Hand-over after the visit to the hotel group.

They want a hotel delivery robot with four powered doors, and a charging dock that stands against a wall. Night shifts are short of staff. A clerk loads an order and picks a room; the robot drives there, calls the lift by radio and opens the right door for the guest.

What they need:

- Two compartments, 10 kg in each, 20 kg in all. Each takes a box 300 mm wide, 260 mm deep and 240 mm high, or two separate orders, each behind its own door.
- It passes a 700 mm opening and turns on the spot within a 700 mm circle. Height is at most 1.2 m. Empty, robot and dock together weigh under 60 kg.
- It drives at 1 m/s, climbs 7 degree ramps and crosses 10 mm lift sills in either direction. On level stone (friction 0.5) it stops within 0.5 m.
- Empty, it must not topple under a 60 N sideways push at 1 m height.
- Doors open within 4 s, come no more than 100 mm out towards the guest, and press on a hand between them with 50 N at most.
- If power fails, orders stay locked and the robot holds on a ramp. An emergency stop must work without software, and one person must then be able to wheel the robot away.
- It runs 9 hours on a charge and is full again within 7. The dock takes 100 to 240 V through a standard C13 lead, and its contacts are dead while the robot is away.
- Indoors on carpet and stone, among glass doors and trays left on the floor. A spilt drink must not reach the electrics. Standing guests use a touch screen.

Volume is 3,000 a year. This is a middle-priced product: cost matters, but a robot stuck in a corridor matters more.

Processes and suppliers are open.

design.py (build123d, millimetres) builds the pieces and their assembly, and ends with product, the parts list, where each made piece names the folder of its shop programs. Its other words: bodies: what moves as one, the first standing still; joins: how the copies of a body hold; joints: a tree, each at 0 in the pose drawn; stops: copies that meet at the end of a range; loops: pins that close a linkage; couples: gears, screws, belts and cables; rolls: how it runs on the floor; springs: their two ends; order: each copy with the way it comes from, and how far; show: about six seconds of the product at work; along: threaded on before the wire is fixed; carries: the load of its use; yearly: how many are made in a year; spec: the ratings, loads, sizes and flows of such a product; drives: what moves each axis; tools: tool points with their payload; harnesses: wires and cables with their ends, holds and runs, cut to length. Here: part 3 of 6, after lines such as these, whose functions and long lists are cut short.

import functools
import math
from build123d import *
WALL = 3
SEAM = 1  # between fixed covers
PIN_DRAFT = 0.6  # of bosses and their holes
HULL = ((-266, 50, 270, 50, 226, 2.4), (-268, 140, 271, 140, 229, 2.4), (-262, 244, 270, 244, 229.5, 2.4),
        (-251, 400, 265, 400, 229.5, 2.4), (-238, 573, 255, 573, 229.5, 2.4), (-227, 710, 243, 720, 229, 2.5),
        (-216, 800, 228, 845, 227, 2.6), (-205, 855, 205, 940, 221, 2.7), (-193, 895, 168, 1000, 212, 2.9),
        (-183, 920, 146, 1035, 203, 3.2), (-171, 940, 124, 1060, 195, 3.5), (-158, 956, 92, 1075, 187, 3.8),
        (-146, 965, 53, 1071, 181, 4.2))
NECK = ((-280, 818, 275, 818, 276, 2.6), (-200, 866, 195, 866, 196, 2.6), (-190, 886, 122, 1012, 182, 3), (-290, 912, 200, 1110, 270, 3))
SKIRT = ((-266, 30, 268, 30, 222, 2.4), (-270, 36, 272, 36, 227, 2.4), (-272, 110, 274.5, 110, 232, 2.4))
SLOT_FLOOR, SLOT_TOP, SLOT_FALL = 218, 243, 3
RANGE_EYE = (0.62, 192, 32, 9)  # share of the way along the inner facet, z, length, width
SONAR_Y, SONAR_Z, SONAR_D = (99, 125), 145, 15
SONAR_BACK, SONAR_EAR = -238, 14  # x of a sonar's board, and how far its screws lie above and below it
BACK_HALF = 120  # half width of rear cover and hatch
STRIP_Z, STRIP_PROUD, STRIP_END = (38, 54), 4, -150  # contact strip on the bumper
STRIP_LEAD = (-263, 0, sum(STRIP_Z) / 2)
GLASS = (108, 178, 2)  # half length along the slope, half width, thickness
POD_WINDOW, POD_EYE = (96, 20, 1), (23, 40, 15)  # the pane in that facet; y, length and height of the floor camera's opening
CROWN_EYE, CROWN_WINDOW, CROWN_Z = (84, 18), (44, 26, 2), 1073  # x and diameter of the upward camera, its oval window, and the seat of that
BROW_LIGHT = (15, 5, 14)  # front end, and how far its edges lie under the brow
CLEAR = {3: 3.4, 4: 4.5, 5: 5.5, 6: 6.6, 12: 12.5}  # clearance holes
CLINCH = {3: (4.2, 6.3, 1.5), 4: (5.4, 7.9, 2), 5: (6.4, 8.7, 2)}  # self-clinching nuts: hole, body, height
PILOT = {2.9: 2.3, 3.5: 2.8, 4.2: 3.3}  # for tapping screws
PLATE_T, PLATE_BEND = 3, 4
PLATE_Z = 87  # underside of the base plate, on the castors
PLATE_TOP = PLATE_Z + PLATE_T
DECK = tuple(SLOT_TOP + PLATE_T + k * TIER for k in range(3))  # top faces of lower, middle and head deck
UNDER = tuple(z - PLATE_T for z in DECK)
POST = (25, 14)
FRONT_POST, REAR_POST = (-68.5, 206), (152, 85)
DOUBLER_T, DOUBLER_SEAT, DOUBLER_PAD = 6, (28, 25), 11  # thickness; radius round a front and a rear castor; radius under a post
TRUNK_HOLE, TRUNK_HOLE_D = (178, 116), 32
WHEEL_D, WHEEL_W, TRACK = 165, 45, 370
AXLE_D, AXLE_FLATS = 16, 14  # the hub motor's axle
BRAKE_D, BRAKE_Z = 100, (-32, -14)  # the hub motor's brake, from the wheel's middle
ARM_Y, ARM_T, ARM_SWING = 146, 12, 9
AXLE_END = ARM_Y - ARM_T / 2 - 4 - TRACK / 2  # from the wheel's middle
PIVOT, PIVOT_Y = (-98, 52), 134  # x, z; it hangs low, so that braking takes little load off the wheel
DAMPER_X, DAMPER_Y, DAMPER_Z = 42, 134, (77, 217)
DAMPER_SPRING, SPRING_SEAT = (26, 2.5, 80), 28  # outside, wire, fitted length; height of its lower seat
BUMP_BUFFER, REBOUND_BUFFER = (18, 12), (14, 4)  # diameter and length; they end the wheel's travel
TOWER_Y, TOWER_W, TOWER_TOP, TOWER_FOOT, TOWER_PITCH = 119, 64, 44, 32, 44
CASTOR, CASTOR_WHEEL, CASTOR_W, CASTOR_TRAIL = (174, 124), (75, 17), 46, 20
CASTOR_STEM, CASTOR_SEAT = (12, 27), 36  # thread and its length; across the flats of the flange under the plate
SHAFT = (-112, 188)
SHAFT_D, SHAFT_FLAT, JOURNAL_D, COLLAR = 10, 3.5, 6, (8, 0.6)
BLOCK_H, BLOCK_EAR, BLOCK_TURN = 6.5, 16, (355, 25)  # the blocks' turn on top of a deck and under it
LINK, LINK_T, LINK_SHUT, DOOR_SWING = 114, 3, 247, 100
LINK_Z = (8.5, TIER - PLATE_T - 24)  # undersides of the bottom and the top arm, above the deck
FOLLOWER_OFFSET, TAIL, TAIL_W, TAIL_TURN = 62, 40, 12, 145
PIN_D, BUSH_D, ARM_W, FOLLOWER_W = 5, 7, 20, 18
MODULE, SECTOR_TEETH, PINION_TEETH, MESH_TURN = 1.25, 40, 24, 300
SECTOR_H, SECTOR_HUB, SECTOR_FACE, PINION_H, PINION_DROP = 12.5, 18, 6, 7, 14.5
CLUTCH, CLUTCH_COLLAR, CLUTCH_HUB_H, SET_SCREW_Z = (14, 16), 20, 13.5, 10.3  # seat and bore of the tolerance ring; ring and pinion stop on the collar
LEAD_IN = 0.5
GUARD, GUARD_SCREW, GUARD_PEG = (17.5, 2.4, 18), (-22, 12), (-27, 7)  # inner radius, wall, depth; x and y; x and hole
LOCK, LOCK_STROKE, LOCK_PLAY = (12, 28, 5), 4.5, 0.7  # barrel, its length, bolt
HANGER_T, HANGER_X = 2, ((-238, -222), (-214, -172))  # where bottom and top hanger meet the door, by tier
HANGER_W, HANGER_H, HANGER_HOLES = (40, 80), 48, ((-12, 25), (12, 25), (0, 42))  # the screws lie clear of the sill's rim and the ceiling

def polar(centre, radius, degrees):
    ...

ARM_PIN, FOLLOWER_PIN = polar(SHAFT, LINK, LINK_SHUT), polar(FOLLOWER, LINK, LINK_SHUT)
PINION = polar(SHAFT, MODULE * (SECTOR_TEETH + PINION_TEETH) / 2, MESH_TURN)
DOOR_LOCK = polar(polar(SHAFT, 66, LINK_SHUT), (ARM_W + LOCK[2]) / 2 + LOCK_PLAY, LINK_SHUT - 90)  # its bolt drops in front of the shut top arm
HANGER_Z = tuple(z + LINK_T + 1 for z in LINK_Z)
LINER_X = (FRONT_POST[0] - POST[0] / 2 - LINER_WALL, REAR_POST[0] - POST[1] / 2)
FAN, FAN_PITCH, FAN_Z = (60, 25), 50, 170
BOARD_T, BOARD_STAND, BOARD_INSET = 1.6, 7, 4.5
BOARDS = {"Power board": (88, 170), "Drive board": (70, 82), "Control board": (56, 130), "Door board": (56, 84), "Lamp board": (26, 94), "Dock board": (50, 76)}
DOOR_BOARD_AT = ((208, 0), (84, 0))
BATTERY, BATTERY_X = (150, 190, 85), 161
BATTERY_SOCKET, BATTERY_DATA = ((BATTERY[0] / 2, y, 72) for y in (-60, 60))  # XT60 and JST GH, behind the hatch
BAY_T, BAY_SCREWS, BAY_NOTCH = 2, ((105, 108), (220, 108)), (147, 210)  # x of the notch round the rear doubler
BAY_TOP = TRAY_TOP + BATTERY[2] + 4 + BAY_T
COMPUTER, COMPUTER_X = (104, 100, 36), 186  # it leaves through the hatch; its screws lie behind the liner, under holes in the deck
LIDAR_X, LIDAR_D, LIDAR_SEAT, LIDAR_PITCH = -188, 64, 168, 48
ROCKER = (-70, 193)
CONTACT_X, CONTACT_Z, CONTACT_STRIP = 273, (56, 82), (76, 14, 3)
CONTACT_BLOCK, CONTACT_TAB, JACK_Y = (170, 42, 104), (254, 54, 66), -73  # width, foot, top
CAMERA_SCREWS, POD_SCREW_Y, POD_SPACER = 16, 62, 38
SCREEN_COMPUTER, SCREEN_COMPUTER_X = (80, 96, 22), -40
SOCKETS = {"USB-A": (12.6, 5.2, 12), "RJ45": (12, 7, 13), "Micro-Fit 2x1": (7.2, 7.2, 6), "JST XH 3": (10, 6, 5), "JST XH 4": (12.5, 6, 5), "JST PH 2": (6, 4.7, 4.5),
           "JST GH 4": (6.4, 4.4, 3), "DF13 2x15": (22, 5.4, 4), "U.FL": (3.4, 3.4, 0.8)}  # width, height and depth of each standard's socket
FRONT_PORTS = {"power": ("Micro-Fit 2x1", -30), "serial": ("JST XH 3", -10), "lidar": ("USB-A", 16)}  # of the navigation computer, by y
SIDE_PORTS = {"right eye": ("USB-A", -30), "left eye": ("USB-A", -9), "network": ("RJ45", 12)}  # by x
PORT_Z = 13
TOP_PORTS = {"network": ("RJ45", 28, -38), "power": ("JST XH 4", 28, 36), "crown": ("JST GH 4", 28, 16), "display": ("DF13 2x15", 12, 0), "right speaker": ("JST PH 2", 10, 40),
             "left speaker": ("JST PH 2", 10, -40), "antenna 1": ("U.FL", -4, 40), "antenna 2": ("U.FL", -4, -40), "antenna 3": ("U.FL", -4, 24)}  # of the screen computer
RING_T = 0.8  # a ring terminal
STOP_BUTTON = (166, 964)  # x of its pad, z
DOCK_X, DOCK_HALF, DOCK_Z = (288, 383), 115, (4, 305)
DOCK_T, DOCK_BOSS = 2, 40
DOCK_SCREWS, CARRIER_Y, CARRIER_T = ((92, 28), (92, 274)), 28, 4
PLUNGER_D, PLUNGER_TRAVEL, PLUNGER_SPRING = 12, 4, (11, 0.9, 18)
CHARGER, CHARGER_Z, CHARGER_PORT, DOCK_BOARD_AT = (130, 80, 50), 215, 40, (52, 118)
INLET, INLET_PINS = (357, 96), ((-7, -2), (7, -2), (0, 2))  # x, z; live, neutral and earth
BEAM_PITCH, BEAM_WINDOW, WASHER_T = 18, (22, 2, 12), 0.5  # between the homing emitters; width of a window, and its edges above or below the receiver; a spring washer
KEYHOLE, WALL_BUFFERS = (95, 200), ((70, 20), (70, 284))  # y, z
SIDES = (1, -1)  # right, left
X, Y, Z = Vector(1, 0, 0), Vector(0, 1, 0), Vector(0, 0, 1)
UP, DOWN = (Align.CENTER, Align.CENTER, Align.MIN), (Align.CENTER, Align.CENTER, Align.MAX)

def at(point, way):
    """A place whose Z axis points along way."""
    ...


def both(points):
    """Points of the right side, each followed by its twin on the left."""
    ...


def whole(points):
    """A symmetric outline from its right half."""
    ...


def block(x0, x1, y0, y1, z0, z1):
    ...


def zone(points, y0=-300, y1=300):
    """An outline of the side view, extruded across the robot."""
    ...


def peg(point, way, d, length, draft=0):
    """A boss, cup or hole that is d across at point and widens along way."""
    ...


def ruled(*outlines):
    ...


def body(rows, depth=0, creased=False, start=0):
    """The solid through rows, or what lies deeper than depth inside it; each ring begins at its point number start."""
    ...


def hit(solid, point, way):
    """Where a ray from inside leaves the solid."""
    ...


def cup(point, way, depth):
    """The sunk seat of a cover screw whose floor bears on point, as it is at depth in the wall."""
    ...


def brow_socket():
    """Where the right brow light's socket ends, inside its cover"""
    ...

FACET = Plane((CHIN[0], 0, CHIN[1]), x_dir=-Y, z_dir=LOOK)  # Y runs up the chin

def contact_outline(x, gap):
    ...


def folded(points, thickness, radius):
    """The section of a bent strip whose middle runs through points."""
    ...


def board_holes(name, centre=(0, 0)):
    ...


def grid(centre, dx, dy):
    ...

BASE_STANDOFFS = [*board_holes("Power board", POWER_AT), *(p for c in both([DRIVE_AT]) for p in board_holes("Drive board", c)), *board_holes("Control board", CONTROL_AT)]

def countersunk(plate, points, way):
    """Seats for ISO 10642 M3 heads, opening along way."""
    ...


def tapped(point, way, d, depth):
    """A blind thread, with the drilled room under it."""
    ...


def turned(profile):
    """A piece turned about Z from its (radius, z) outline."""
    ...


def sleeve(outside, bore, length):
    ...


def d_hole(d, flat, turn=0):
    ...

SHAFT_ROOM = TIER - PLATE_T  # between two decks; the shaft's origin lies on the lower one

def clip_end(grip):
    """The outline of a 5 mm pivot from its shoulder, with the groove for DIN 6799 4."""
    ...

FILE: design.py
PIN_GRIP, POST_GRIP = HANGER_T + LINK_T + 1.2, LINK_T + 1.2
FOLLOWER_POST_L = SHAFT_ROOM - HANGER_Z[1]


def make_link_pin():
    return turned([(0, -1.5), (4.25, -1.5), (4.25, 0), *clip_end(PIN_GRIP)])


def make_follower_post():
    """A follower's pivot; two more are the stops of the shut and the open door."""
    with BuildPart() as post:
        add(turned([(0, -FOLLOWER_POST_L), (5, -FOLLOWER_POST_L), (5, 0), *clip_end(POST_GRIP)]))
        add(tapped((0, 0, -FOLLOWER_POST_L), Z, 4, 10), mode=Mode.SUBTRACT)
    return post.part


def toothed(teeth, which):
    """Lines round the involute teeth numbered in which, tooth 0 on +X; 20 degrees, 0.15 of backlash."""
    pitch, angle = MODULE * teeth / 2, math.radians(20)
    base, root, tip = pitch * math.cos(angle), pitch - 1.25 * MODULE, pitch + MODULE
    involute = lambda r: math.tan(a := math.acos(min(base / r, 1))) - a
    half = lambda r: math.degrees((math.pi * MODULE / 4 - 0.04) / pitch + involute(pitch) - involute(r))
    flank = lambda k, side: [polar((0, 0), r, k * 360 / teeth + side * half(r)) for r in (root, pitch, tip)]
    with BuildLine() as line:
        for k in which:
            ThreePointArc(*flank(k, -1))
            Line(flank(k, -1)[-1], flank(k, 1)[-1])
            ThreePointArc(*flank(k, 1))
            if k + 1 in which or len(which) == teeth:
                Line(flank(k, 1)[0], flank(k + 1, -1)[0])
        if len(which) < teeth:
            Polyline(flank(which[-1], 1)[0], (0, 6), (0, -6), flank(which[0], -1)[0])
    return line.edges()


def make_door_sector():
    with BuildPart() as sector:
        with BuildSketch(Plane.XY.offset(SECTOR_H - SECTOR_FACE)):
            make_face(toothed(SECTOR_TEETH, range(-6, 7)))
        extrude(amount=SECTOR_FACE, dir=Z)
        Cylinder(SECTOR_HUB / 2, SECTOR_H, align=UP)
        extrude(d_hole(SHAFT_D + 0.08, SHAFT_FLAT + 0.04), amount=SECTOR_H, mode=Mode.SUBTRACT)
    return sector.part


def powder_chamfer(radius, z, across, along):
    """What a lead-in takes off a round edge of a sintered piece; it ends in a flat of 0.2, so that the punch has no knife edge."""
    c = LEAD_IN
    return turned([(radius - across, z), (radius + across * (c + 0.2), z), (radius + across * 0.2, z + along * c), (radius - across, z + along * c)])


def make_door_pinion():
    with BuildPart() as pinion:
        with BuildSketch():
            make_face(toothed(PINION_TEETH, range(PINION_TEETH)))
            Circle(CLUTCH[1] / 2, mode=Mode.SUBTRACT)
        extrude(amount=PINION_H, dir=Z)
        add([powder_chamfer(CLUTCH[1] / 2, 0, 1, 1), powder_chamfer(CLUTCH[1] / 2, PINION_H, 1, -1)], mode=Mode.SUBTRACT)
    return pinion.part


def make_clutch_hub(drilled=True):
    """Carries the pinion on a tolerance ring; its set screw bears on the flat of the motor's 6 mm shaft."""
    with BuildPart() as hub:
        add([disc(CLUTCH[0], 0, PINION_H), disc(CLUTCH_COLLAR, PINION_H, CLUTCH_HUB_H)])
        extrude(d_hole(6.06, 2.53), amount=CLUTCH_HUB_H, mode=Mode.SUBTRACT)
        add(powder_chamfer(CLUTCH[0] / 2, 0, -1, 1), mode=Mode.SUBTRACT)
        if drilled:
            add(peg((2, 0, SET_SCREW_Z), X, 3, CLUTCH_COLLAR / 2), mode=Mode.SUBTRACT)
    return hub.part


def guard_windows(grow):
    """Where the sector enters the guard, on a right and on a left door."""
    _, wall, depth = GUARD
    reach = MODULE * (SECTOR_TEETH + 2) + 4
    return [peg((x, y, wall - depth - grow), Z, reach + 2 * grow, depth + 20, 1) for x, y in both([(SHAFT[0] - PINION[0], SHAFT[1] - PINION[1])])]


def make_gear_guard():
    """A cup round the pinion that keeps fingers out of the mesh; its origin lies under the deck."""
    radius, wall, depth = GUARD
    with BuildPart() as guard:
        add(peg((0, 0, -depth), Z, 2 * (radius + wall), depth, PIN_DRAFT))
        add([peg((0, 0, wall - depth), Z, 2 * radius, depth, PIN_DRAFT), block(-10, 30, -30, 30, -6, 1), *guard_windows(0)], mode=Mode.SUBTRACT)
        with BuildSketch():
            with Locations((-25, 0)):
                RectangleRounded(14, 32, 3)
            Circle(radius + wall + 0.6, mode=Mode.SUBTRACT)
            with Locations((-radius - wall - 1, 0)):
                Rectangle(4, 10)
            with Locations(*both([GUARD_SCREW])):
                Circle(CLEAR[3] / 2, mode=Mode.SUBTRACT)
        extrude(amount=-3)
        add(peg((GUARD_PEG[0], 0, 0), Z, GUARD_PEG[1] - 0.3, 1.5))
    return guard.part


def hanger(tier, top):
    """An angle between the door and its link pins; its origin lies under the pins."""
    x, t, way = HANGER_X[tier][top] - ARM_PIN[0], HANGER_T, -1 if top else 1
    with BuildPart() as angle:
        with BuildSketch(Plane.XZ):
            add(folded([(9, t / 2), (x + t / 2, t / 2), (x + t / 2, t / 2 + way * HANGER_H)], t, t))
        extrude(amount=HANGER_W[top] / 2, both=True)
        fillet(angle.edges().filter_by(Axis.Z).group_by(Axis.X)[-1], 6)
        fillet(angle.edges().filter_by(Axis.X).group_by(Axis.Z)[top - 1], 6)
        with GridLocations(1, FOLLOWER_OFFSET, 1, 1 + top):
            Hole(PIN_D / 2)  # H7
        add([peg((x, y, t - z if top else z), X, CLEAR[4], t) for y, z in HANGER_HOLES], mode=Mode.SUBTRACT)  # wide, to set the door's gaps
    return angle.part


def make_lower_foot_hanger():
    return hanger(0, 0)


def make_lower_top_hanger():
    return hanger(0, 1)


def make_upper_foot_hanger():
    return hanger(1, 0)


def make_upper_top_hanger():
    return hanger(1, 1)


# ---------------------------------------------------------------- charging contacts and dock
STRIP_SCREWS = [(CONTACT_X, y, z) for z in CONTACT_Z for y in (10, -28)]
JACK, RECEIVER = both([(CONTACT_X, JACK_Y, CONTACT_TAB[2])])
BEAMS = [(DOCK_X[0] + DOCK_BOSS, RECEIVER[1], RECEIVER[2] + side * BEAM_PITCH / 2) for side in SIDES]


def contact_body(depth):
    with BuildPart() as tray:
        add(ruled(contact_outline(CONTACT_X - 14, -depth), contact_outline(CONTACT_X - depth, -depth - 0.4)))
    return tray.part


def make_contact_block():
    """Carries the two charging strips, the socket for charging by hand and the homing receiver"""
    seats = both([CONTACT_TAB])
    with BuildPart() as tray:
        add(contact_body(0))
        split(bisect_by=Plane.YZ.offset(CONTACT_X - 9))
        add(contact_body(WALL), mode=Mode.SUBTRACT)
        add([peg(point, X, 15, CONTACT_X - point[0] - 1, 1.5) for point in seats])
        add([cup(point, X, 0) for point in seats], mode=Mode.SUBTRACT)
        add([peg(point, X, CLEAR[4], 5) for point in seats], mode=Mode.SUBTRACT)
        add([peg(point, -X, CLEAR[3], WALL) for point in STRIP_SCREWS], mode=Mode.SUBTRACT)
        add([peg(point, -X, 8.2, WALL) for point in (JACK, RECEIVER)], mode=Mode.SUBTRACT)
    return tray.part


def make_charging_strip(drilled=True):
    length, width, t = CONTACT_STRIP
    holes = [(y, 0, t) for _, y, _ in STRIP_SCREWS[:2]]
    with BuildPart() as strip:
        with BuildSketch():
            SlotOverall(length, width)
        extrude(amount=t)
        with Locations(*holes):
            Hole(CLEAR[3] / 2)
    return countersunk(strip.part, holes, Z) if drilled else strip.part


def dock_body(depth):
    foot, top = DOCK_Z
    with BuildPart() as case:
        with BuildSketch(Plane.YZ.offset(DOCK_X[1])):
            with Locations((0, (foot + top) / 2)):
                RectangleRounded(2 * (DOCK_HALF - depth), top - foot - 2 * depth, 12 - depth)
        extrude(amount=DOCK_X[0] + depth - DOCK_X[1], taper=1)
        fillet(case.faces().sort_by(Axis.X)[0].edges(), 6 - depth)
    return case.part


DOCK_SEAT = DOCK_X[0] + DOCK_BOSS  # where the housing's bosses end
GUIDE_END = DOCK_X[0] + 16
DOCK_POSTS = [(DOCK_SEAT, side * y, z) for y, z in DOCK_SCREWS for side in SIDES]
CARRIER_SCREWS = both([(DOCK_SEAT, CARRIER_Y, sum(CONTACT_Z) / 2)])


def make_dock_housing():
    with BuildPart() as case:
        add(dock_body(0))
        add(dock_body(WALL), mode=Mode.SUBTRACT)
        for points, outside, hole in ((DOCK_POSTS, 9.5, 5.08), (CARRIER_SCREWS, 8.4, PILOT[4.2])):
            add([peg(point, -X, outside, DOCK_BOSS - 1, PIN_DRAFT) for point in points])
            add([peg(point, -X, hole, DOCK_BOSS - WALL, -PIN_DRAFT) for point in points], mode=Mode.SUBTRACT)
        add([peg((GUIDE_END, 0, z), -X, PLUNGER_D + 4.5, 15, 1) for z in CONTACT_Z])
        add([peg((GUIDE_END, 0, z), -X, PLUNGER_D + 0.55, 20, -PIN_DRAFT) for z in CONTACT_Z], mode=Mode.SUBTRACT)
        # One edge of each window lies on the homing line, 38 ahead of its emitter, and shades the other side: both codes are seen only within 4 degrees of the line
        width, near, far = BEAM_WINDOW
        with Locations(*((DOCK_X[0], RECEIVER[1] + side * width / 2, RECEIVER[2] + side * (near + far) / 2) for side in SIDES)):
            Box(2 * WALL, width, far - near, mode=Mode.SUBTRACT)
        add(zone([(INLET[0] + x, INLET[1] + z) for x, z in whole([(-17, 14), (34, 15)])], -DOCK_HALF - 10, 10 - DOCK_HALF), mode=Mode.SUBTRACT)  # round the mains inlet
        with BuildSketch(Plane.YZ.offset(DOCK_X[0])):
            with Locations((0, CHARGER_Z + 50), (0, CHARGER_Z - 60)), GridLocations(60, 9, 2, 3):  # air leaves above the charger and enters below it
                SlotOverall(48, 3)
        extrude(amount=WALL, mode=Mode.SUBTRACT)
    return case.part


INLET_Y = 5 - DOCK_HALF
DOCK_STANDOFFS = [(DOCK_BOARD_AT[0] + v, DOCK_BOARD_AT[1] + u) for u, v in board_holes("Dock board")]
CHARGER_SCREWS = grid((0, CHARGER_Z), CHARGER[0] - 20, CHARGER[1] - 20)
EARTH_STUD = (-60, 50)


def make_dock_foot():
    """Back plate and foot in one, with a flange for the inlet"""
    back, t = DOCK_X[1], DOCK_T
    with BuildPart() as foot:
        with BuildSketch(Plane.XZ):
            add(folded([(DOCK_X[0] + 4, t / 2), (back + t / 2, t / 2), (back + t / 2, DOCK_Z[1] - 4)], t, t))
        extrude(amount=DOCK_HALF - 3, both=True)
        fillet(foot.edges().filter_by(Axis.X).group_by(Axis.Z)[-1], 9)
        fillet(foot.edges().filter_by(Axis.Z).group_by(Axis.X)[0], 9)
        add(block(back, back + t, -DOCK_HALF, INLET_Y + 6, INLET[1] - 25, INLET[1] + 25), mode=Mode.SUBTRACT)
        with BuildSketch(Plane.XY.offset(INLET[1])):
            add(folded([(back + t / 2, INLET_Y + 6), (back + t / 2, INLET_Y + t / 2), (INLET[0] - 21, INLET_Y + t / 2)], t, t))
        extrude(amount=23, both=True)
        with Locations((INLET[0], INLET_Y, INLET[1])):
            Box(27.5, 10, 20, mode=Mode.SUBTRACT)  # IEC 60320 C14 snap-in cut-out
        with BuildSketch(Plane.YZ.offset(back)):
            for d, places in ((CLEAR[4], [p[1:] for p in DOCK_POSTS]), (4, [EARTH_STUD]), (CLEAR[3], CHARGER_SCREWS), (4.2, DOCK_STANDOFFS)):
                with Locations(*places):
                    Circle(d / 2)
            with Locations(*((side * KEYHOLE[0], KEYHOLE[1]) for side in SIDES)):  # keyholes for two 4 mm wall screws
                Circle(4.5)
                SlotCenterPoint((0, 7), (0, 14), CLEAR[4])
        extrude(amount=t, mode=Mode.SUBTRACT)
    return foot.part


PLUNGER_TIP = CONTACT_X + CONTACT_STRIP[2]
PLUNGER_COLLAR = GUIDE_END + PLUNGER_TRAVEL - PLUNGER_TIP
PLUNGER_STEM = DOCK_SEAT - PLUNGER_TRAVEL - PLUNGER_TIP
PLUNGER_L = PLUNGER_STEM + 2 * PLUNGER_TRAVEL + 8


def make_dock_plunger():
    r, c = PLUNGER_D / 2, PLUNGER_COLLAR
    with BuildPart() as plunger:
        add(turned([(0, 0), (r - 1.5, 0), (r, 1.5), (r, c), (8, c), (8, c + 2), (4.3, c + 2), (4.3, PLUNGER_STEM), (3, PLUNGER_STEM), (3, PLUNGER_L - 0.3), (2.7, PLUNGER_L), (0, PLUNGER_L)]))
        add(tapped((0, 0, PLUNGER_L), -Z, 3, 8), mode=Mode.SUBTRACT)
    return plunger.part


def make_plunger_spring():
    outside, wire, length = PLUNGER_SPRING
    return sleeve(outside, outside - 2 * wire, length)


def make_plunger_carrier():
    """Guides the plungers' stems, and holds the homing emitters behind their windows."""
    with BuildPart() as carrier:
        with BuildSketch():
            with Locations((-CARRIER_Y - 8, 0)):
                RectangleRounded(CARRIER_Y + RECEIVER[1] + 18, 46, 5, align=(Align.MIN, Align.CENTER))
            with GridLocations(2 * CARRIER_Y, 1, 2, 1):
                Circle(CLEAR[4] / 2, mode=Mode.SUBTRACT)
            with GridLocations(1, CONTACT_Z[1] - CONTACT_Z[0], 1, 2):
                Circle(3.2, mode=Mode.SUBTRACT)
            with Locations(*((y, z - sum(CONTACT_Z) / 2) for _, y, z in BEAMS)):
                Circle(4.1, mode=Mode.SUBTRACT)
        extrude(amount=CARRIER_T)
    return carrier.part


# ---------------------------------------------------------------- circuit boards, bare
def board(name):
    with BuildPart() as blank:
        with BuildSketch():
            RectangleRounded(*BOARDS[name], 3)
            with Locations(*board_holes(name)):
                Circle(1.6, mode=Mode.SUBTRACT)
        extrude(amount=BOARD_T)
    return blank.part


def make_power_board():
    return board("Power board")


def make_drive_board():
    return board("Drive board")

def make_control_board():
    return board("Control board")


def make_door_board():
    return board("Door board")


def make_lamp_board():
    return board("Lamp board")


def make_dock_board():
    return board("Dock board")


# ---------------------------------------------------------------- standard parts
HEADS = {"ISO4762": {6: (10, 6, 5)}, "ISO7380": {5: (9.5, 2.75, 3), 6: (10.5, 3.3, 4)}, "ISO7045": {3: (5.6, 2.4, 0), 4: (8, 3.1, 0)},
         "TAPPING": {2.9: (5.5, 2.4, 0), 3.5: (6.6, 2.9, 0), 4.2: (8, 3.5, 0)}}  # across, high, key (0: cross recess)
NUTS = {3: (5.5, 2.4), 4: (7, 3.2), 8: (13, 4), 12: (18, 6)}


def hexagon(across, z, height):
    with BuildPart() as bar:
        with BuildSketch(Plane.XY.offset(z)):
            RegularPolygon(across / 2, 6, major_radius=False)
        extrude(amount=height)
    return bar.part


def joined(solids, less=()):
    """A bought part, drawn simply from its plain solids."""
    with BuildPart() as part:
        add(list(solids))
        if less:
            add(list(less), mode=Mode.SUBTRACT)
    return part.part


def disc(d, z0, z1):
    return peg((0, 0, z0), Z, d, z1 - z0)


def case(length, width, z0, z1, radius):
    with BuildPart() as box:
        with BuildSketch(Plane.XY.offset(z0)):
            RectangleRounded(length, width, radius)
        extrude(amount=z1 - z0)
    return box.part


@functools.cache
def screw(standard, d, length):
    if standard == "ISO10642":
        return joined([turned([(0, 0), (1.12 * d, 0), (d / 2, -0.62 * d), (d / 2, -length), (0, -length)])], [hexagon(2, -1.2, 2)])
    across, high, key = HEADS[standard][d]
    crown, tip = (0.95 if standard == "ISO4762" else 0.6) * across / 2, 0.8 * d if standard == "TAPPING" else 0.12 * d
    outline = [(0, high), (crown, high), (across / 2, 0.45 * high), (across / 2, 0), (d / 2, 0), (d / 2, tip - length), (d / 2 - min(tip, 0.4 * d), -length), (0, -length)]
    cross = [block(-a, a, -b, b, 0.4 * high, high) for a, b in ((0.45 * d, 0.1 * d), (0.1 * d, 0.45 * d))]
    return joined([turned(outline)], [hexagon(key, 0.4 * high, high)] if key else cross)


def nut(d):
    return joined([hexagon(NUTS[d][0], 0, NUTS[d][1])], [disc(d, 0, 12)])


def clinch_nut(d):
    hole, across, high = CLINCH[d]
    return joined([disc(hole, -0.9, 0), disc(across, 0, high)], [disc(d, -1, 5)])


def e_clip(groove):
    across, thick = {4: (9, 0.7), 8: (16, 1)}[groove]
    return joined([disc(across, 0, thick)], [disc(groove, 0, thick), block(0, across, -0.42 * groove, 0.42 * groove, 0, thick)])


def bush(bore, outside, length, flange):
    """The flange lies under z = 0."""
    return joined([disc(flange, -1, 0), disc(outside, 0, length - 1)], [disc(bore + 0.02, -1, length)])


def shoulder_screw(d, length):
    """ISO 7379; the thread lies under z = 0."""
    tail, across, high, key = {8: (11, 13, 5.5, 4), 10: (13, 16, 7, 5)}[d]
    return joined([disc(d - 2, -tail, 0), disc(d - 0.03, 0, length), disc(across, length, length + high)], [hexagon(key, length + high - 3, 3)])


def trunk_grommet():
    r, rim = TRUNK_HOLE_D / 2, TRUNK_HOLE_D / 2 + 3
    return turned([(r - 2, -1.5), (rim, -1.5), (rim, 0), (r, 0), (r, PLATE_T), (rim, PLATE_T), (rim, PLATE_T + 1.5), (r - 2, PLATE_T + 1.5)])


def tie_mount():
    """The bundle lies along X; the tie passes under the bridge."""
    return joined([case(16, 16, 0, 1.5, 2), case(9, 5, 1.5, 5, 1)], [block(-2.5, 2.5, -3, 3, 1.5, 3.6)])


def dock_standoff():
    length = DOCK_X[1] - DOCK_SEAT
    return joined([hexagon(7, 0, length), disc(4, -6, 0)], [disc(4, length - 10, length)])


# ---------------------------------------------------------------- bought units
def hub_stator():
    """Axle, wound stator and brake of the 6.5 inch hub motor, Z outboard from the wheel's middle."""
    shoulder = ARM_Y + ARM_T / 2 - TRACK / 2
    with BuildPart() as stator:
        with BuildSketch():
            Circle(53)
            with PolarLocations(46, 27):
                Rectangle(16, 4, mode=Mode.SUBTRACT)
        extrude(amount=10, both=True)
        add([disc(AXLE_D, AXLE_END, 19), disc(20, shoulder, 13), disc(BRAKE_D, *BRAKE_Z)])
        add([block(-9, 9, y, y + 3, AXLE_END, shoulder) for y in (AXLE_FLATS / 2, -AXLE_FLATS / 2 - 3)], mode=Mode.SUBTRACT)
    return stator.part


def hub_rotor():
    w, r, z = WHEEL_W / 2, BRAKE_D / 2 + 1, BRAKE_Z[1] + 0.2
    return turned([(0, w), (62, w - 2), (62, 2 - w), (r, 2 - w), (r, z), (10.05, z), (10.05, -11), (54, -11), (54, 15), (8.05, 15), (8.05, 19.2), (0, 19.2)])


def hub_tyre():
    with BuildPart() as tyre:
        Cylinder(WHEEL_D / 2, WHEEL_W)
        fillet(tyre.edges().filter_by(GeomType.CIRCLE), 9)
        Cylinder(62, WHEEL_W, mode=Mode.SUBTRACT)
    return tyre.part


CASTOR_AXLE = Vector(CASTOR_TRAIL, 0, CASTOR_WHEEL[0] / 2 - PLATE_Z)


def castor_stem():
    """With the inner half of the swivel's ball race."""
    return joined([disc(CASTOR_STEM[0], -4, CASTOR_STEM[1]), hexagon(CASTOR_SEAT, -3, 3), disc(26, -6, -3), disc(36, -9.5, -6)])


def castor_hood():
    """The race's cup, and the web between the wheels that carries their axle."""
    x, _, z = CASTOR_AXLE
    half = CASTOR_W / 2 - CASTOR_WHEEL[1] - 0.3
    web = zone([(-15, -11), (15, -11), (x + 16, z + 16), (x + 16, z - 8), (x + 8, z - 16), (x - 10, z - 16), (-15, z + 16)], -half, half)
    return joined([disc(44, -11.5, -3.2), web, peg(CASTOR_AXLE - Y * 20, Y, 8, 40)], [disc(26.2, -6, -3), disc(36.2, -9.6, -5.9)])


def castor_wheel(side):
    d, width = CASTOR_WHEEL
    with BuildPart() as wheel:
        add(peg(CASTOR_AXLE + Y * (side * CASTOR_W / 2), -Y * side, d, width))
        fillet(wheel.edges().filter_by(GeomType.CIRCLE), 4)
        add([peg(CASTOR_AXLE + Y * (side * CASTOR_W / 2), -Y * side, d - 18, 1), peg(CASTOR_AXLE, Y * side, 8.1, 20.1)], mode=Mode.SUBTRACT)
    return wheel.part


def damper_length(swing):
    foot = Vector(DAMPER_X - PIVOT[0], DAMPER_Z[0] - PIVOT[1]).rotate(Axis.Z, swing) + Vector(PIVOT)
    return (Vector(DAMPER_X, DAMPER_Z[1]) - foot).length


DAMPER_L = DAMPER_Z[1] - DAMPER_Z[0]
DAMPER_STROKE = [round(DAMPER_L - damper_length(u * ARM_SWING) + u * 0.01, 2) for u in (-1, 1)]
BUMP_SEAT = SPRING_SEAT + 1.5
DAMPER_MOUTH = BUMP_SEAT + BUMP_BUFFER[1] + DAMPER_STROKE[1]
DAMPER_BORE = DAMPER_MOUTH + 6
PISTON = DAMPER_BORE + REBOUND_BUFFER[1] - DAMPER_STROKE[0]


def damper_body():
    """The piston has 6 to spare when the bump buffer touches."""
    seat = SPRING_SEAT + DAMPER_SPRING[2]
    return joined([disc(18, DAMPER_MOUTH, DAMPER_L - 6), disc(28, seat, seat + 3), disc(20.5, seat - 5, seat), peg((0, -14.9, DAMPER_L), Y, 22, 29.8)],
                  [disc(14.1, DAMPER_BORE, PISTON + 5 + DAMPER_STROKE[1] + 6), disc(8.1, DAMPER_MOUTH, DAMPER_BORE), peg((0, -15, DAMPER_L), Y, 10.05, 30)])


def damper_rod():
    return joined([peg((0, -5.8, 0), Y, 16, 11.6), disc(8, 5, PISTON), disc(14, PISTON, PISTON + 5), disc(16, SPRING_SEAT - 6, SPRING_SEAT - 3), block(0, 6.5, -4, 4, SPRING_SEAT - 3, SPRING_SEAT)],
                  [peg((0, -6, 0), Y, 8.05, 12)])


def spring_retainer():
    return joined([disc(28, -3, 0), disc(20.5, 0, 1.5)], [disc(8.2, -3, 2), block(0, 15, -4.1, 4.1, -3, 2)])


def battery():
    return joined([case(*BATTERY[:2], 0, BATTERY[2], 6)], [Pos(BATTERY_SOCKET) * block(-8, 0, -3.3, 3.3, -7, 7), Pos(BATTERY_DATA) * block(-3, 0, -3.2, 3.2, -2.2, 2.2),
                                                           block(BATTERY[0] / 2 - 14, 80, -45, 45, 52, 72)])


NAVIGATION_PORTS = {**{name: (plug, Plane((-COMPUTER[0] / 2, y, PORT_Z), Y, -X)) for name, (plug, y) in FRONT_PORTS.items()},
                    **{name: (plug, Plane((x, -COMPUTER[1] / 2, PORT_Z), X, -Y)) for name, (plug, x) in SIDE_PORTS.items()},
                    "battery": ("JST GH 4", Plane((COMPUTER[0] / 2, 30, PORT_Z), Y, X))}
SCREEN_PORTS = {name: (plug, Plane((x, y, SCREEN_COMPUTER[2]), Y, Z)) for name, (plug, x, y) in TOP_PORTS.items()}


def computer(size, screws, centre, ports, finned):
    """A case with a flange under each pair of screws, its sockets, and fins up to x = finned."""
    length, width, high = size
    fins = [block(-length, finned, y - 2, y + 2, high - 5, high) for y in range(-40, 41, 8)]
    sockets = [plane.location * case(*SOCKETS[plug][:2], -SOCKETS[plug][2], 0, 0.3) for plug, plane in ports.values()]
    foot = case(max(length, 2 * (screws[0][0] - centre) + 10), max(width, 2 * screws[0][1] + 10), 0, 2, 3)
    return joined([case(length, width, 0, high, 3), foot], [*fins, *sockets, *(peg((x - centre, y, 0), Z, CLEAR[3], 2) for x, y in screws)])


def lidar():
    top = SLOT_TOP - 3 - LIDAR_SEAT
    return joined([case(60, 60, 0, 38, 6), turned([(0, 38), (LIDAR_D / 2, 38), (LIDAR_D / 2, top - 18), (LIDAR_D / 2 - 4, top), (0, top)])],
                  [peg((x, y, 0), Z, 3, 7) for x, y in grid((0, 0), LIDAR_PITCH, LIDAR_PITCH)])


def stereo_camera():
    """Looks along Z from its mounting face."""
    return joined([case(42, 18, 0, 16, 2), *(peg((side * 11, 0, 16), Z, 9, 3) for side in SIDES)],
                  [case(*SOCKETS["JST GH 4"][:2], 0, 3, 0.3), *(peg((side * CAMERA_SCREWS, 0, 0), Z, 3, 7) for side in SIDES)])


def crown_camera():
    with BuildPart() as camera:
        with BuildSketch():
            SlotOverall(*CROWN_WINDOW[:2], rotation=90)
        extrude(amount=CROWN_WINDOW[2])
        add(disc(CROWN_EYE[1] - 0.4, -21, 0))
    return camera.part


def beam_eye():
    """An infrared emitter or receiver in a threaded barrel."""
    return joined([disc(11, 0, 2), disc(8, -14, 0)], [disc(5, 1, 2)])


@functools.cache
def sonar_faces():
    return [round(hit(body(HULL), (0, y, SONAR_Z), -X).X) + 2 for y in SONAR_Y]


def sonar():
    middle = sum(SONAR_Y) / 2
    return joined([block(0, 9, -22, 22, -10, 10), block(0, 2, -4, 4, -SONAR_EAR - 4, SONAR_EAR + 4), *(peg((0, y - middle, 0), -X, 12, SONAR_BACK - x) for x, y in zip(sonar_faces(), SONAR_Y))],
                  [block(4.5, 9, -5, 5, -2.4, 2.4), *(peg((0, 0, u * SONAR_EAR), X, 3.2, 2) for u in SIDES)])


def range_sensor():
    length, width = RANGE_EYE[2:]
    return joined([case(length, width, 0, 1, width / 2 - 0.1), block(-8, 8, -3.2, 0.2, -10, 0)])


def contact_strip():
    low, high = STRIP_Z
    rows = tuple((SKIRT[1][0] - out, z, SKIRT[1][2] + out, z, SKIRT[1][4] + out, SKIRT[1][5]) for z, out in ((low, 2), (low + 3, STRIP_PROUD), (high - 3, STRIP_PROUD), (high, 2)))
    with BuildPart() as strip:
        add(body(rows, 0, True))
        split(bisect_by=Plane.YZ.offset(STRIP_END), keep=Keep.BOTTOM)
        add(body(SKIRT, 0, True), mode=Mode.SUBTRACT)
        add(peg(STRIP_LEAD, -X, 7, 9))
        add(Pos(STRIP_LEAD) * block(-4, 0, -2.4, 2.4, -1.8, 1.8), mode=Mode.SUBTRACT)  # JST ZH socket
    return strip.part


@functools.cache
def brow_light():
    """The right one; it ends short of the rear cover, which comes off without it."""
    front, near, far = BROW_LIGHT
    xf, zf, xr, zr = NECK[2][:4]
    height = lambda x, under: zf + (x - xf) * (zr - zf) / (xr - xf) - under
    with BuildPart() as light:
        add(body(NECK, -3, True, 16))
        add(zone([(front, height(front, far)), (160, height(160, far)), (160, height(160, near)), (front, height(front, near))], BACK_HALF + SEAM + 1), mode=Mode.INTERSECT)
        add(body(NECK, -0.1, True, 16), mode=Mode.SUBTRACT)
        add(peg(brow_socket(), Y, 6, 8.7))
        add(Pos(brow_socket()) * block(-2.1, 2.1, 0, 3, -1.5, 1.5), mode=Mode.SUBTRACT)  # JST SH socket
    return light.part


def speaker():
    """A closed box that sounds toward +X."""
    return joined([case(22, 50, 0, 30, 4), case(12, 72, 0, 2, 4)], [*(peg((0, side * 31, 0), Z, CLEAR[3], 2) for side in SIDES), peg((9, 0, 15), X, 16, 2, 60)])


def stop_body():
    return joined([disc(29.5, 0, 3), disc(22, -16, 0), case(15, 15, -45, -16, 2)], [disc(16.2, -8, 3)])


def stop_head():
    return turned([(0, -3), (8, -3), (8, 9), (18, 9), (20, 11), (20, 15), (12, 19), (0, 20)])


def release_body():
    return joined([disc(20, 0, 3), disc(16, -12, 0), disc(14, -24, -12)], [disc(13.2, -5, 3)])


def rocker_body():
    barbs = [block(x, x + 0.6, -3, 3, -6, -WALL - 0.05) for x in (-14.5, 13.9)]
    return joined([case(31, 14, 0, 2, 1), block(-13.9, 13.9, -5.4, 5.4, -18, 0), *barbs], [block(-12, 12, -4.3, 4.3, -4, 2), peg((0, -5, 0), Y, 2.1, 10)])


def rocker_paddle():
    return joined([zone([(-11, -1), (11, -1), (11, 2.5), (0, 3), (-11, 6)], -4.2, 4.2), peg((0, -4.9, 0), Y, 2, 9.8)])


def lock_barrel():
    """Its spring holds the bolt out under z = 0, so that a door stays locked without power. The coil draws it in only while the door moves."""
    return joined([disc(LOCK[0], 0, LOCK[1])], [disc(LOCK[2] + 0.1, 0, 14), disc(8.1, 13.9, 18.1 + LOCK_STROKE)])


def lock_bolt():
    return joined([disc(LOCK[2], -LOCK_STROKE, 14), disc(8, 14, 18)])


def fan_frame():
    size, thick = FAN
    frame = joined([case(size, size, 0, thick, 4)], [disc(size - 3, 0, thick), *(peg((x, y, 0), Z, 4, thick) for x, y in grid((0, 0), FAN_PITCH, FAN_PITCH))])
    return joined([frame, disc(24, thick - 3, thick), block(-29, 29, -1.5, 1.5, thick - 3, thick), block(-1.5, 1.5, -29, 29, thick - 3, thick), disc(3, 6, thick)])


def fan_rotor():
    with BuildPart() as rotor:
        add(disc(24, 3, FAN[1] - 3.2))
        with Locations((0, 0, 12)), PolarLocations(18.5, 7):
            Box(16, 18, 1, rotation=(55, 0, 0))
        add(disc(3.1, 5.8, FAN[1]), mode=Mode.SUBTRACT)
    return rotor.part


def charger():
    return joined([case(*CHARGER[:2], 0, CHARGER[2], 3)], [*(peg((y, z - CHARGER_Z, 0), Z, 3, 6) for y, z in CHARGER_SCREWS),
                  *(Pos(u * CHARGER_PORT, CHARGER[1] / 2, CHARGER[2] / 2) * block(-half, half, -7, 0, -4.4, 4.4) for u, half in ((-1, 10.1), (1, 4.1)))])  # JST VH sockets


# ---------------------------------------------------------------- catalogue units
WORM_GEAR_MOTOR_BOX_L = 46  # gearbox length
WORM_GEAR_MOTOR_BOX_W = 32  # gearbox width
WORM_GEAR_MOTOR_BOX_H = 25  # gearbox height
WORM_GEAR_MOTOR_END = 14.5  # from the shaft to the gearbox's far end
WORM_GEAR_MOTOR_MOTOR = 24.4  # motor diameter
WORM_GEAR_MOTOR_MOTOR_L = 31  # motor length
WORM_GEAR_MOTOR_SHAFT = 6  # output shaft's diameter
WORM_GEAR_MOTOR_OUT = 14  # shaft beyond the mounting face
WORM_GEAR_MOTOR_FLAT = 5.5  # shaft across its flat
WORM_GEAR_MOTOR_FLAT_L = 11  # length of the flat
WORM_GEAR_MOTOR_BACK = 0  # shaft beyond the other side (0 = one shaft end)
WORM_GEAR_MOTOR_BOSS = 10  # diameter of the bush round the shaft
WORM_GEAR_MOTOR_BOSS_H = 0.8  # height of that bush
WORM_GEAR_MOTOR_HX = 33  # fixing holes, along the gearbox
WORM_GEAR_MOTOR_HY = 18  # fixing holes, across
WORM_GEAR_MOTOR_SCREW = 3  # fixing thread, metric coarse
WORM_GEAR_MOTOR_DEEP = 5  # depth of the thread


def make_worm_gear_motor_gearbox():
    mid = WORM_GEAR_MOTOR_END - WORM_GEAR_MOTOR_BOX_L / 2
    with BuildPart() as gearbox:
        with Locations((mid, 0, -WORM_GEAR_MOTOR_BOX_H / 2)):
            Box(WORM_GEAR_MOTOR_BOX_L, WORM_GEAR_MOTOR_BOX_W, WORM_GEAR_MOTOR_BOX_H)
        fillet(gearbox.edges().filter_by(Axis.Z), 3)
        with BuildSketch(Plane.XY.offset(-2)):
            with Locations((mid, 0)):
                RectangleRounded(WORM_GEAR_MOTOR_BOX_L, WORM_GEAR_MOTOR_BOX_W, 3)
                RectangleRounded(WORM_GEAR_MOTOR_BOX_L - 0.8, WORM_GEAR_MOTOR_BOX_W - 0.8, 2.6, mode=Mode.SUBTRACT)
        extrude(amount=-0.4, mode=Mode.SUBTRACT)  # the joint under the cover plate
        with Locations((0, 0, WORM_GEAR_MOTOR_BOSS_H / 2)):
            Cylinder(WORM_GEAR_MOTOR_BOSS / 2, WORM_GEAR_MOTOR_BOSS_H)
        with Locations((0, 0, -WORM_GEAR_MOTOR_BOX_H / 2)):
            Cylinder(WORM_GEAR_MOTOR_SHAFT / 2 + 0.05, 2 * WORM_GEAR_MOTOR_BOX_H, mode=Mode.SUBTRACT)
        with Locations(*[(mid + x * WORM_GEAR_MOTOR_HX / 2, y * WORM_GEAR_MOTOR_HY / 2, -WORM_GEAR_MOTOR_DEEP / 2) for x in (-1, 1) for y in (-1, 1)]):
            Cylinder(WORM_GEAR_MOTOR_SCREW / 2, WORM_GEAR_MOTOR_DEEP, mode=Mode.SUBTRACT)
    return gearbox.part


def make_worm_gear_motor_motor():
    back = WORM_GEAR_MOTOR_END - WORM_GEAR_MOTOR_BOX_L - WORM_GEAR_MOTOR_MOTOR_L
    with BuildPart() as motor:
        with Locations(Location((back + WORM_GEAR_MOTOR_MOTOR_L / 2, 0, -WORM_GEAR_MOTOR_BOX_H / 2), (0, 90, 0))):
            Cylinder(WORM_GEAR_MOTOR_MOTOR / 2, WORM_GEAR_MOTOR_MOTOR_L)
        fillet(motor.faces().sort_by(Axis.X)[0].edges(), 1.5)
        with Locations(Location((back - 1.2, 0, -WORM_GEAR_MOTOR_BOX_H / 2), (0, 90, 0))):
            Cylinder(WORM_GEAR_MOTOR_MOTOR * 0.2, 2.4)  # the rear bearing
    return motor.part


def make_worm_gear_motor_tags():
    back = WORM_GEAR_MOTOR_END - WORM_GEAR_MOTOR_BOX_L - WORM_GEAR_MOTOR_MOTOR_L
    with BuildPart() as tags:
        with Locations((back - 4, WORM_GEAR_MOTOR_MOTOR * 0.33, -WORM_GEAR_MOTOR_BOX_H / 2), (back - 4, -WORM_GEAR_MOTOR_MOTOR * 0.33, -WORM_GEAR_MOTOR_BOX_H / 2)):
            Box(8, 0.5, 2.8)
            Cylinder(0.6, 3, rotation=(90, 0, 0), mode=Mode.SUBTRACT)
    return tags.part


def make_worm_gear_motor_shaft():
    with BuildPart() as shaft:
        with Locations((0, 0, (WORM_GEAR_MOTOR_OUT - WORM_GEAR_MOTOR_BOX_H - WORM_GEAR_MOTOR_BACK) / 2)):
            Cylinder(WORM_GEAR_MOTOR_SHAFT / 2, WORM_GEAR_MOTOR_OUT + WORM_GEAR_MOTOR_BOX_H + WORM_GEAR_MOTOR_BACK)
        chamfer(shaft.edges().filter_by(GeomType.CIRCLE), 0.4)
        with Locations((WORM_GEAR_MOTOR_FLAT, 0, WORM_GEAR_MOTOR_OUT - WORM_GEAR_MOTOR_FLAT_L / 2)):
            Box(WORM_GEAR_MOTOR_SHAFT, WORM_GEAR_MOTOR_SHAFT, WORM_GEAR_MOTOR_FLAT_L, mode=Mode.SUBTRACT)
        if WORM_GEAR_MOTOR_BACK:
            with Locations((WORM_GEAR_MOTOR_FLAT, 0, WORM_GEAR_MOTOR_FLAT_L / 2 - WORM_GEAR_MOTOR_BOX_H - WORM_GEAR_MOTOR_BACK)):
                Box(WORM_GEAR_MOTOR_SHAFT, WORM_GEAR_MOTOR_SHAFT, WORM_GEAR_MOTOR_FLAT_L, mode=Mode.SUBTRACT)
    return shaft.part


FLANGED_BUSH_BORE = 10  # shaft diameter
FLANGED_BUSH_OD = 12  # housing bore
FLANGED_BUSH_L = 10  # length in all, flange included
FLANGED_BUSH_FLANGE = 18  # flange diameter
FLANGED_BUSH_T = 1  # flange thickness
FLANGED_BUSH_CH = 0.8  # length of the lead-in outside


def make_flanged_bush_bush():
    with BuildPart() as bush:
        with Locations((0, 0, FLANGED_BUSH_T - FLANGED_BUSH_L)):
            Cylinder(FLANGED_BUSH_OD / 2, FLANGED_BUSH_L, align=(Align.CENTER, Align.CENTER, Align.MIN))
        chamfer(bush.edges().filter_by(GeomType.CIRCLE).sort_by(Axis.Z)[0], FLANGED_BUSH_CH, FLANGED_BUSH_CH * math.tan(math.radians(30)), reference=bush.faces().filter_by(GeomType.CYLINDER)[0])
        Cylinder(FLANGED_BUSH_FLANGE / 2, FLANGED_BUSH_T, align=(Align.CENTER, Align.CENTER, Align.MIN))
        Cylinder(FLANGED_BUSH_BORE / 2, 3 * FLANGED_BUSH_L, mode=Mode.SUBTRACT)
        rims = bush.edges().filter_by(GeomType.CIRCLE)
        chamfer(rims.group_by(Axis.Z)[-1].sort_by(SortBy.RADIUS)[0], 0.3 * FLANGED_BUSH_T)
        fillet(rims.group_by(Axis.Z)[-1].sort_by(SortBy.RADIUS)[-1], 0.2 * FLANGED_BUSH_T)
    return bush.part


IEC_INLET_W = 31  # overall width
IEC_INLET_H = 24  # overall height
IEC_INLET_CORE = 31  # width of the flange without its screw lugs
IEC_INLET_T = 3  # flange thickness
IEC_INLET_CUT_W = 27.5  # cut-out width
IEC_INLET_CUT_H = 20  # cut-out height
IEC_INLET_CUT_R = 2  # largest corner radius of the cut-out
IEC_INLET_SCREWS = []  # screws from the middle, along x; none if it snaps in
IEC_INLET_SCREW = 3.4  # screw hole, countersunk for M3
IEC_INLET_CLIPS = [-1, 1]  # sides with a snap, -1 and 1; none if it is screwed
IEC_INLET_PANEL = 2  # panel thickness (snap-in: exact, screwed: the most)
IEC_INLET_INLET_Y = 0  # middle of the inlet above the middle of the cut-out
IEC_INLET_FUSE_Y = []  # middle of the fuse drawer; none without a fuse
IEC_INLET_BEHIND = 16  # depth of the body behind the panel's outside
IEC_INLET_TAB = 6.3  # tab width, 0.8 thick
IEC_INLET_TAB_L = 8  # tab length


def make_iec_inlet_inlet():
    floor = IEC_INLET_T - 16.5  # the pins stand on it
    with BuildPart() as inlet:
        with BuildSketch():
            RectangleRounded(IEC_INLET_CORE, IEC_INLET_H, 2)
            for x in IEC_INLET_SCREWS:
                with Locations((x, 0)):
                    Circle(IEC_INLET_W / 2 - abs(x))
            make_hull()
        extrude(amount=IEC_INLET_T)
        with BuildSketch():
            RectangleRounded(IEC_INLET_CUT_W - 0.4, IEC_INLET_CUT_H - 0.4, IEC_INLET_CUT_R + 0.3)
        extrude(amount=-IEC_INLET_BEHIND)
        with BuildSketch(Plane.XY.offset(IEC_INLET_T)):
            with Locations((0, IEC_INLET_INLET_Y)):
                Polygon((-12.3, -8.3), (12.3, -8.3), (12.3, 3.3), (7.3, 8.3), (-7.3, 8.3), (-12.3, 3.3), align=None)
        extrude(amount=-16.5, mode=Mode.SUBTRACT)
        with Locations((-7, IEC_INLET_INLET_Y - 2, floor - 0.5), (7, IEC_INLET_INLET_Y - 2, floor - 0.5), (0, IEC_INLET_INLET_Y + 2, floor - 0.5)):
            Box(2, 4, 15.5, align=(Align.CENTER, Align.CENTER, Align.MIN))
        with Locations((-7, IEC_INLET_INLET_Y - 2, -IEC_INLET_BEHIND), (7, IEC_INLET_INLET_Y - 2, -IEC_INLET_BEHIND), (0, IEC_INLET_INLET_Y + 2, -IEC_INLET_BEHIND)):
            Box(0.8, IEC_INLET_TAB, 2 * IEC_INLET_TAB_L)
        for x in IEC_INLET_SCREWS:
            with Locations((x, 0, IEC_INLET_T)):
                CounterSinkHole(IEC_INLET_SCREW / 2, 3.2)
        for side in IEC_INLET_CLIPS:  # snaps that spring out behind the panel
            with BuildSketch(Plane.XZ):
                Polygon((side * (IEC_INLET_CUT_W / 2 - 0.5), -IEC_INLET_PANEL - 0.1), (side * (IEC_INLET_CUT_W / 2 + 1), -IEC_INLET_PANEL - 0.1), (side * (IEC_INLET_CUT_W / 2 - 0.5), -IEC_INLET_PANEL - 7), align=None)
            extrude(amount=4, both=True)
        for y in IEC_INLET_FUSE_Y:
            with BuildSketch(Plane.XY.offset(IEC_INLET_T)):
                with Locations((0, y)):
                    Rectangle(24, 8)
                    Rectangle(23, 7, mode=Mode.SUBTRACT)
                with Locations((0, y + 3)):
                    Rectangle(7, 2)  # notch to pull the drawer out
            extrude(amount=-1.5, mode=Mode.SUBTRACT)
    return inlet.part


RUBBER_GROMMET_HOLE = 20  # hole in the panel
RUBBER_GROMMET_T = 3  # panel thickness
RUBBER_GROMMET_BORE = 15  # bore, for the cable
RUBBER_GROMMET_OD = 25  # flange diameter
RUBBER_GROMMET_F = 2  # flange thickness, each side
RUBBER_GROMMET_H = 7  # height over all
RUBBER_GROMMET_SKIN = 0  # skin that closes the bore at the outer face, 0 if open


def make_rubber_grommet_grommet():
    with BuildPart() as grommet:
        with Locations((0, 0, RUBBER_GROMMET_F / 2), (0, 0, -RUBBER_GROMMET_T - RUBBER_GROMMET_F / 2)):
            Cylinder(RUBBER_GROMMET_OD / 2, RUBBER_GROMMET_F)
        fillet(grommet.edges(), 0.4 * RUBBER_GROMMET_F)
        with Locations((0, 0, -RUBBER_GROMMET_T / 2)):
            Cylinder(RUBBER_GROMMET_HOLE / 2, RUBBER_GROMMET_T)  # the groove that the panel sits in
        with Locations((0, 0, RUBBER_GROMMET_F - RUBBER_GROMMET_SKIN)):
            Cylinder(RUBBER_GROMMET_BORE / 2, RUBBER_GROMMET_H - RUBBER_GROMMET_SKIN, align=(Align.CENTER, Align.CENTER, Align.MAX), mode=Mode.SUBTRACT)
        rims = grommet.edges().filter_by(GeomType.CIRCLE).filter_by(lambda e: abs(e.radius - RUBBER_GROMMET_BORE / 2) < 0.01).sort_by(Axis.Z)
        fillet(rims[:1] if RUBBER_GROMMET_SKIN else rims, 0.2 * RUBBER_GROMMET_F)
    return grommet.part


# ---------------------------------------------------------------- where every copy goes
DOORS = [(tier, side) for tier in (0, 1) for side in SIDES]
HERE = [Location()]
PINION_TURN = 180  # the set screw faces the doors


def flat(point, z, side=1, turn=0):
    """A level place on the right side, or its twin on the left."""
    return Pos(point[0], side * point[1], z) * Rot(0, 0, side * turn)


def link_place(point, z, side):
    """The left links are the right ones turned over."""
    return flat(point, z + LINK_T * (side < 0), side, LINK_SHUT) * Rot(90 - 90 * side, 0, 0)


def on(points, z, way=Z):
    return [at((p[0], p[1], z), way) for p in points]


def off(points, distance, way):
    """Places at a distance along way from points, pointing that way."""
    return [at(Vector(p) + way * distance, way) for p in points]


def across(x, y, z, sign=1):
    """A place on each side whose Z points outboard (1) or inboard (-1)."""
    return [Pos(x, side * y, z) * Rot(-90 * side * sign, 0, 0) for side in SIDES]


def upright(point, way=X):
    """A place on an upright face, its X across the robot."""
    return Plane(point, x_dir=Y, z_dir=way).location


def door_pins(rise):
    """For each door: bottom arm, top arm and follower, at rise above the link's upper face."""
    return [at((x, side * y, DECK[tier] + LINK_Z[top] + LINK_T + rise), -Z) for tier, side in DOORS for (x, y), top in ((ARM_PIN, 0), (ARM_PIN, 1), (FOLLOWER_PIN, 1))]


def ceilings(points, drop, way=-Z):
    return [place for z in UNDER[1:] for place in on(points, z - drop, way)]


def block_places(rise):
    """For each door: the bottom and the top bearing block."""
    return [flat(SHAFT, DECK[tier] + top * SHAFT_ROOM, side, BLOCK_TURN[top]) * Rot(180 * top, 0, 0) * Pos(0, 0, rise) for tier, side in DOORS for top in (0, 1)]


DOOR_MOTORS = [flat(PINION, DECK[tier + 1], side, 180) * Rot(180, 0, 0) for tier, side in DOORS]
PINIONS = [flat(PINION, UNDER[tier + 1] - PINION_DROP, side, PINION_TURN) for tier, side in DOORS]
LOCKS = [flat(DOOR_LOCK, DECK[tier] + LINK_Z[1] + LOCK_STROKE, side, -30) for tier, side in DOORS]
DOOR_STANDOFFS = [(x, y, UNDER[tier + 1]) for tier in (0, 1) for x, y in board_holes("Door board", DOOR_BOARD_AT[tier])]
STANDOFFS = [(x, y, PLATE_Z) for x, y in BASE_STANDOFFS] + DOOR_STANDOFFS
BOARD_Z = PLATE_TOP + BOARD_STAND
DOUBLERS = [Pos(0, 0, PLATE_TOP + DOUBLER_T / 2) * Rot(90 - 90 * side, 0, 0) for side in SIDES]  # the left ones are the right ones turned over
DOCK_BACK = DOCK_X[1] + DOCK_T
EARTH_STACK = NUTS[4][1] + RING_T + WASHER_T  # each earth wire has its own washer and nut
STOP_AT = (STOP_BUTTON[0], 0, STOP_BUTTON[1])
INLET_PLACE = Pos(INLET[0], INLET_Y, INLET[1]) * Rot(90, 0, 0)
AERIALS = ((0, 157), (0, -157), (92, 0))
LEDGE = -GLASS[2] - 0.2 - WALL
HANDS = ("right", "left")
MOUNTS = {  # tie mounts: what each sticks on, and its place with X along the bundle
    "floor": ("Base plate-1", Plane((140, 20, PLATE_TOP), X, Z)), "bay": ("Battery bay-1", Plane((118, 78, BAY_TOP), X, Z)),
    **{f"{hand} post {n}": (f"Rear post-{k + 1}", Plane((REAR_POST[0] + POST[1] / 2, SIDES[k] * REAR_POST[1], z), Z, X)) for k, hand in enumerate(HANDS) for n, z in enumerate((325, 420, 515, 670, 790), 1)},
    **{f"{hand} {name} {tier}": (host, Plane((x, side * y, DECK[tier + 1]), X, Z)) for tier, host in enumerate(("Middle deck-1", "Head deck-1")) for hand, side in zip(HANDS, SIDES)
       for name, x, y in (("motor", 34, 130), ("switches", -62, 96))[:tier + 1]},
    **{f"cabin {tier}": (host, Plane((LINER_X[1], -26, DECK[tier] + 282), Z, X)) for tier, host in enumerate(("Lower liner-1", "Upper liner-1"))},
    **{f"{hand} wheel": (f"Damper tower-{k + 1}", Plane((DAMPER_X - 10, SIDES[k] * (TOWER_Y - 4), 160), Z, -Y * SIDES[k])) for k, hand in enumerate(HANDS)},
    **{f"battery {n}": ("Battery bay-1", Plane((x, -BATTERY[1] / 2 - 1 - BAY_T, 170), X, -Y)) for n, x in ((1, 108), (2, 190))},
    "bus": ("Damper tower-1", Plane((DAMPER_X + 6, TOWER_Y - 4, 198), X, -Y)), "switch": ("Slot lining-1", Plane((ROCKER[0] - 6, 146, SLOT_FLOOR - WALL), Y, -Z)),
    **{f"{hand} board": ("Middle deck-1", Plane((120, side * 48, DECK[1]), X, Z)) for hand, side in zip(HANDS, SIDES)},
    "head": ("Head deck-1", Plane((10, -68, DECK[2]), X, Z)), **{f"{hand} neck": ("Head deck-1", Plane((112, side * 58, DECK[2]), X, Z)) for hand, side in zip(HANDS, SIDES)}}
PLACES = {
    "Head shell": HERE,
    "Rear cover": HERE,
    "Battery hatch": HERE,
    "Right lower cover": HERE,
    "Left lower cover": HERE,
    "Right upper cover": HERE,
    "Left upper cover": HERE,
    "Right lower door": HERE,
    "Left lower door": HERE,
    "Right upper door": HERE,
    "Left upper door": HERE,
    "Base cover": HERE,
    "Slot lining": HERE,
    "Band": HERE,
    "Front skirt": HERE,
    "Rear skirt": HERE,
    "Camera pod": HERE,
    "Pod window": [FACET.offset(-POD_WINDOW[2]).location],
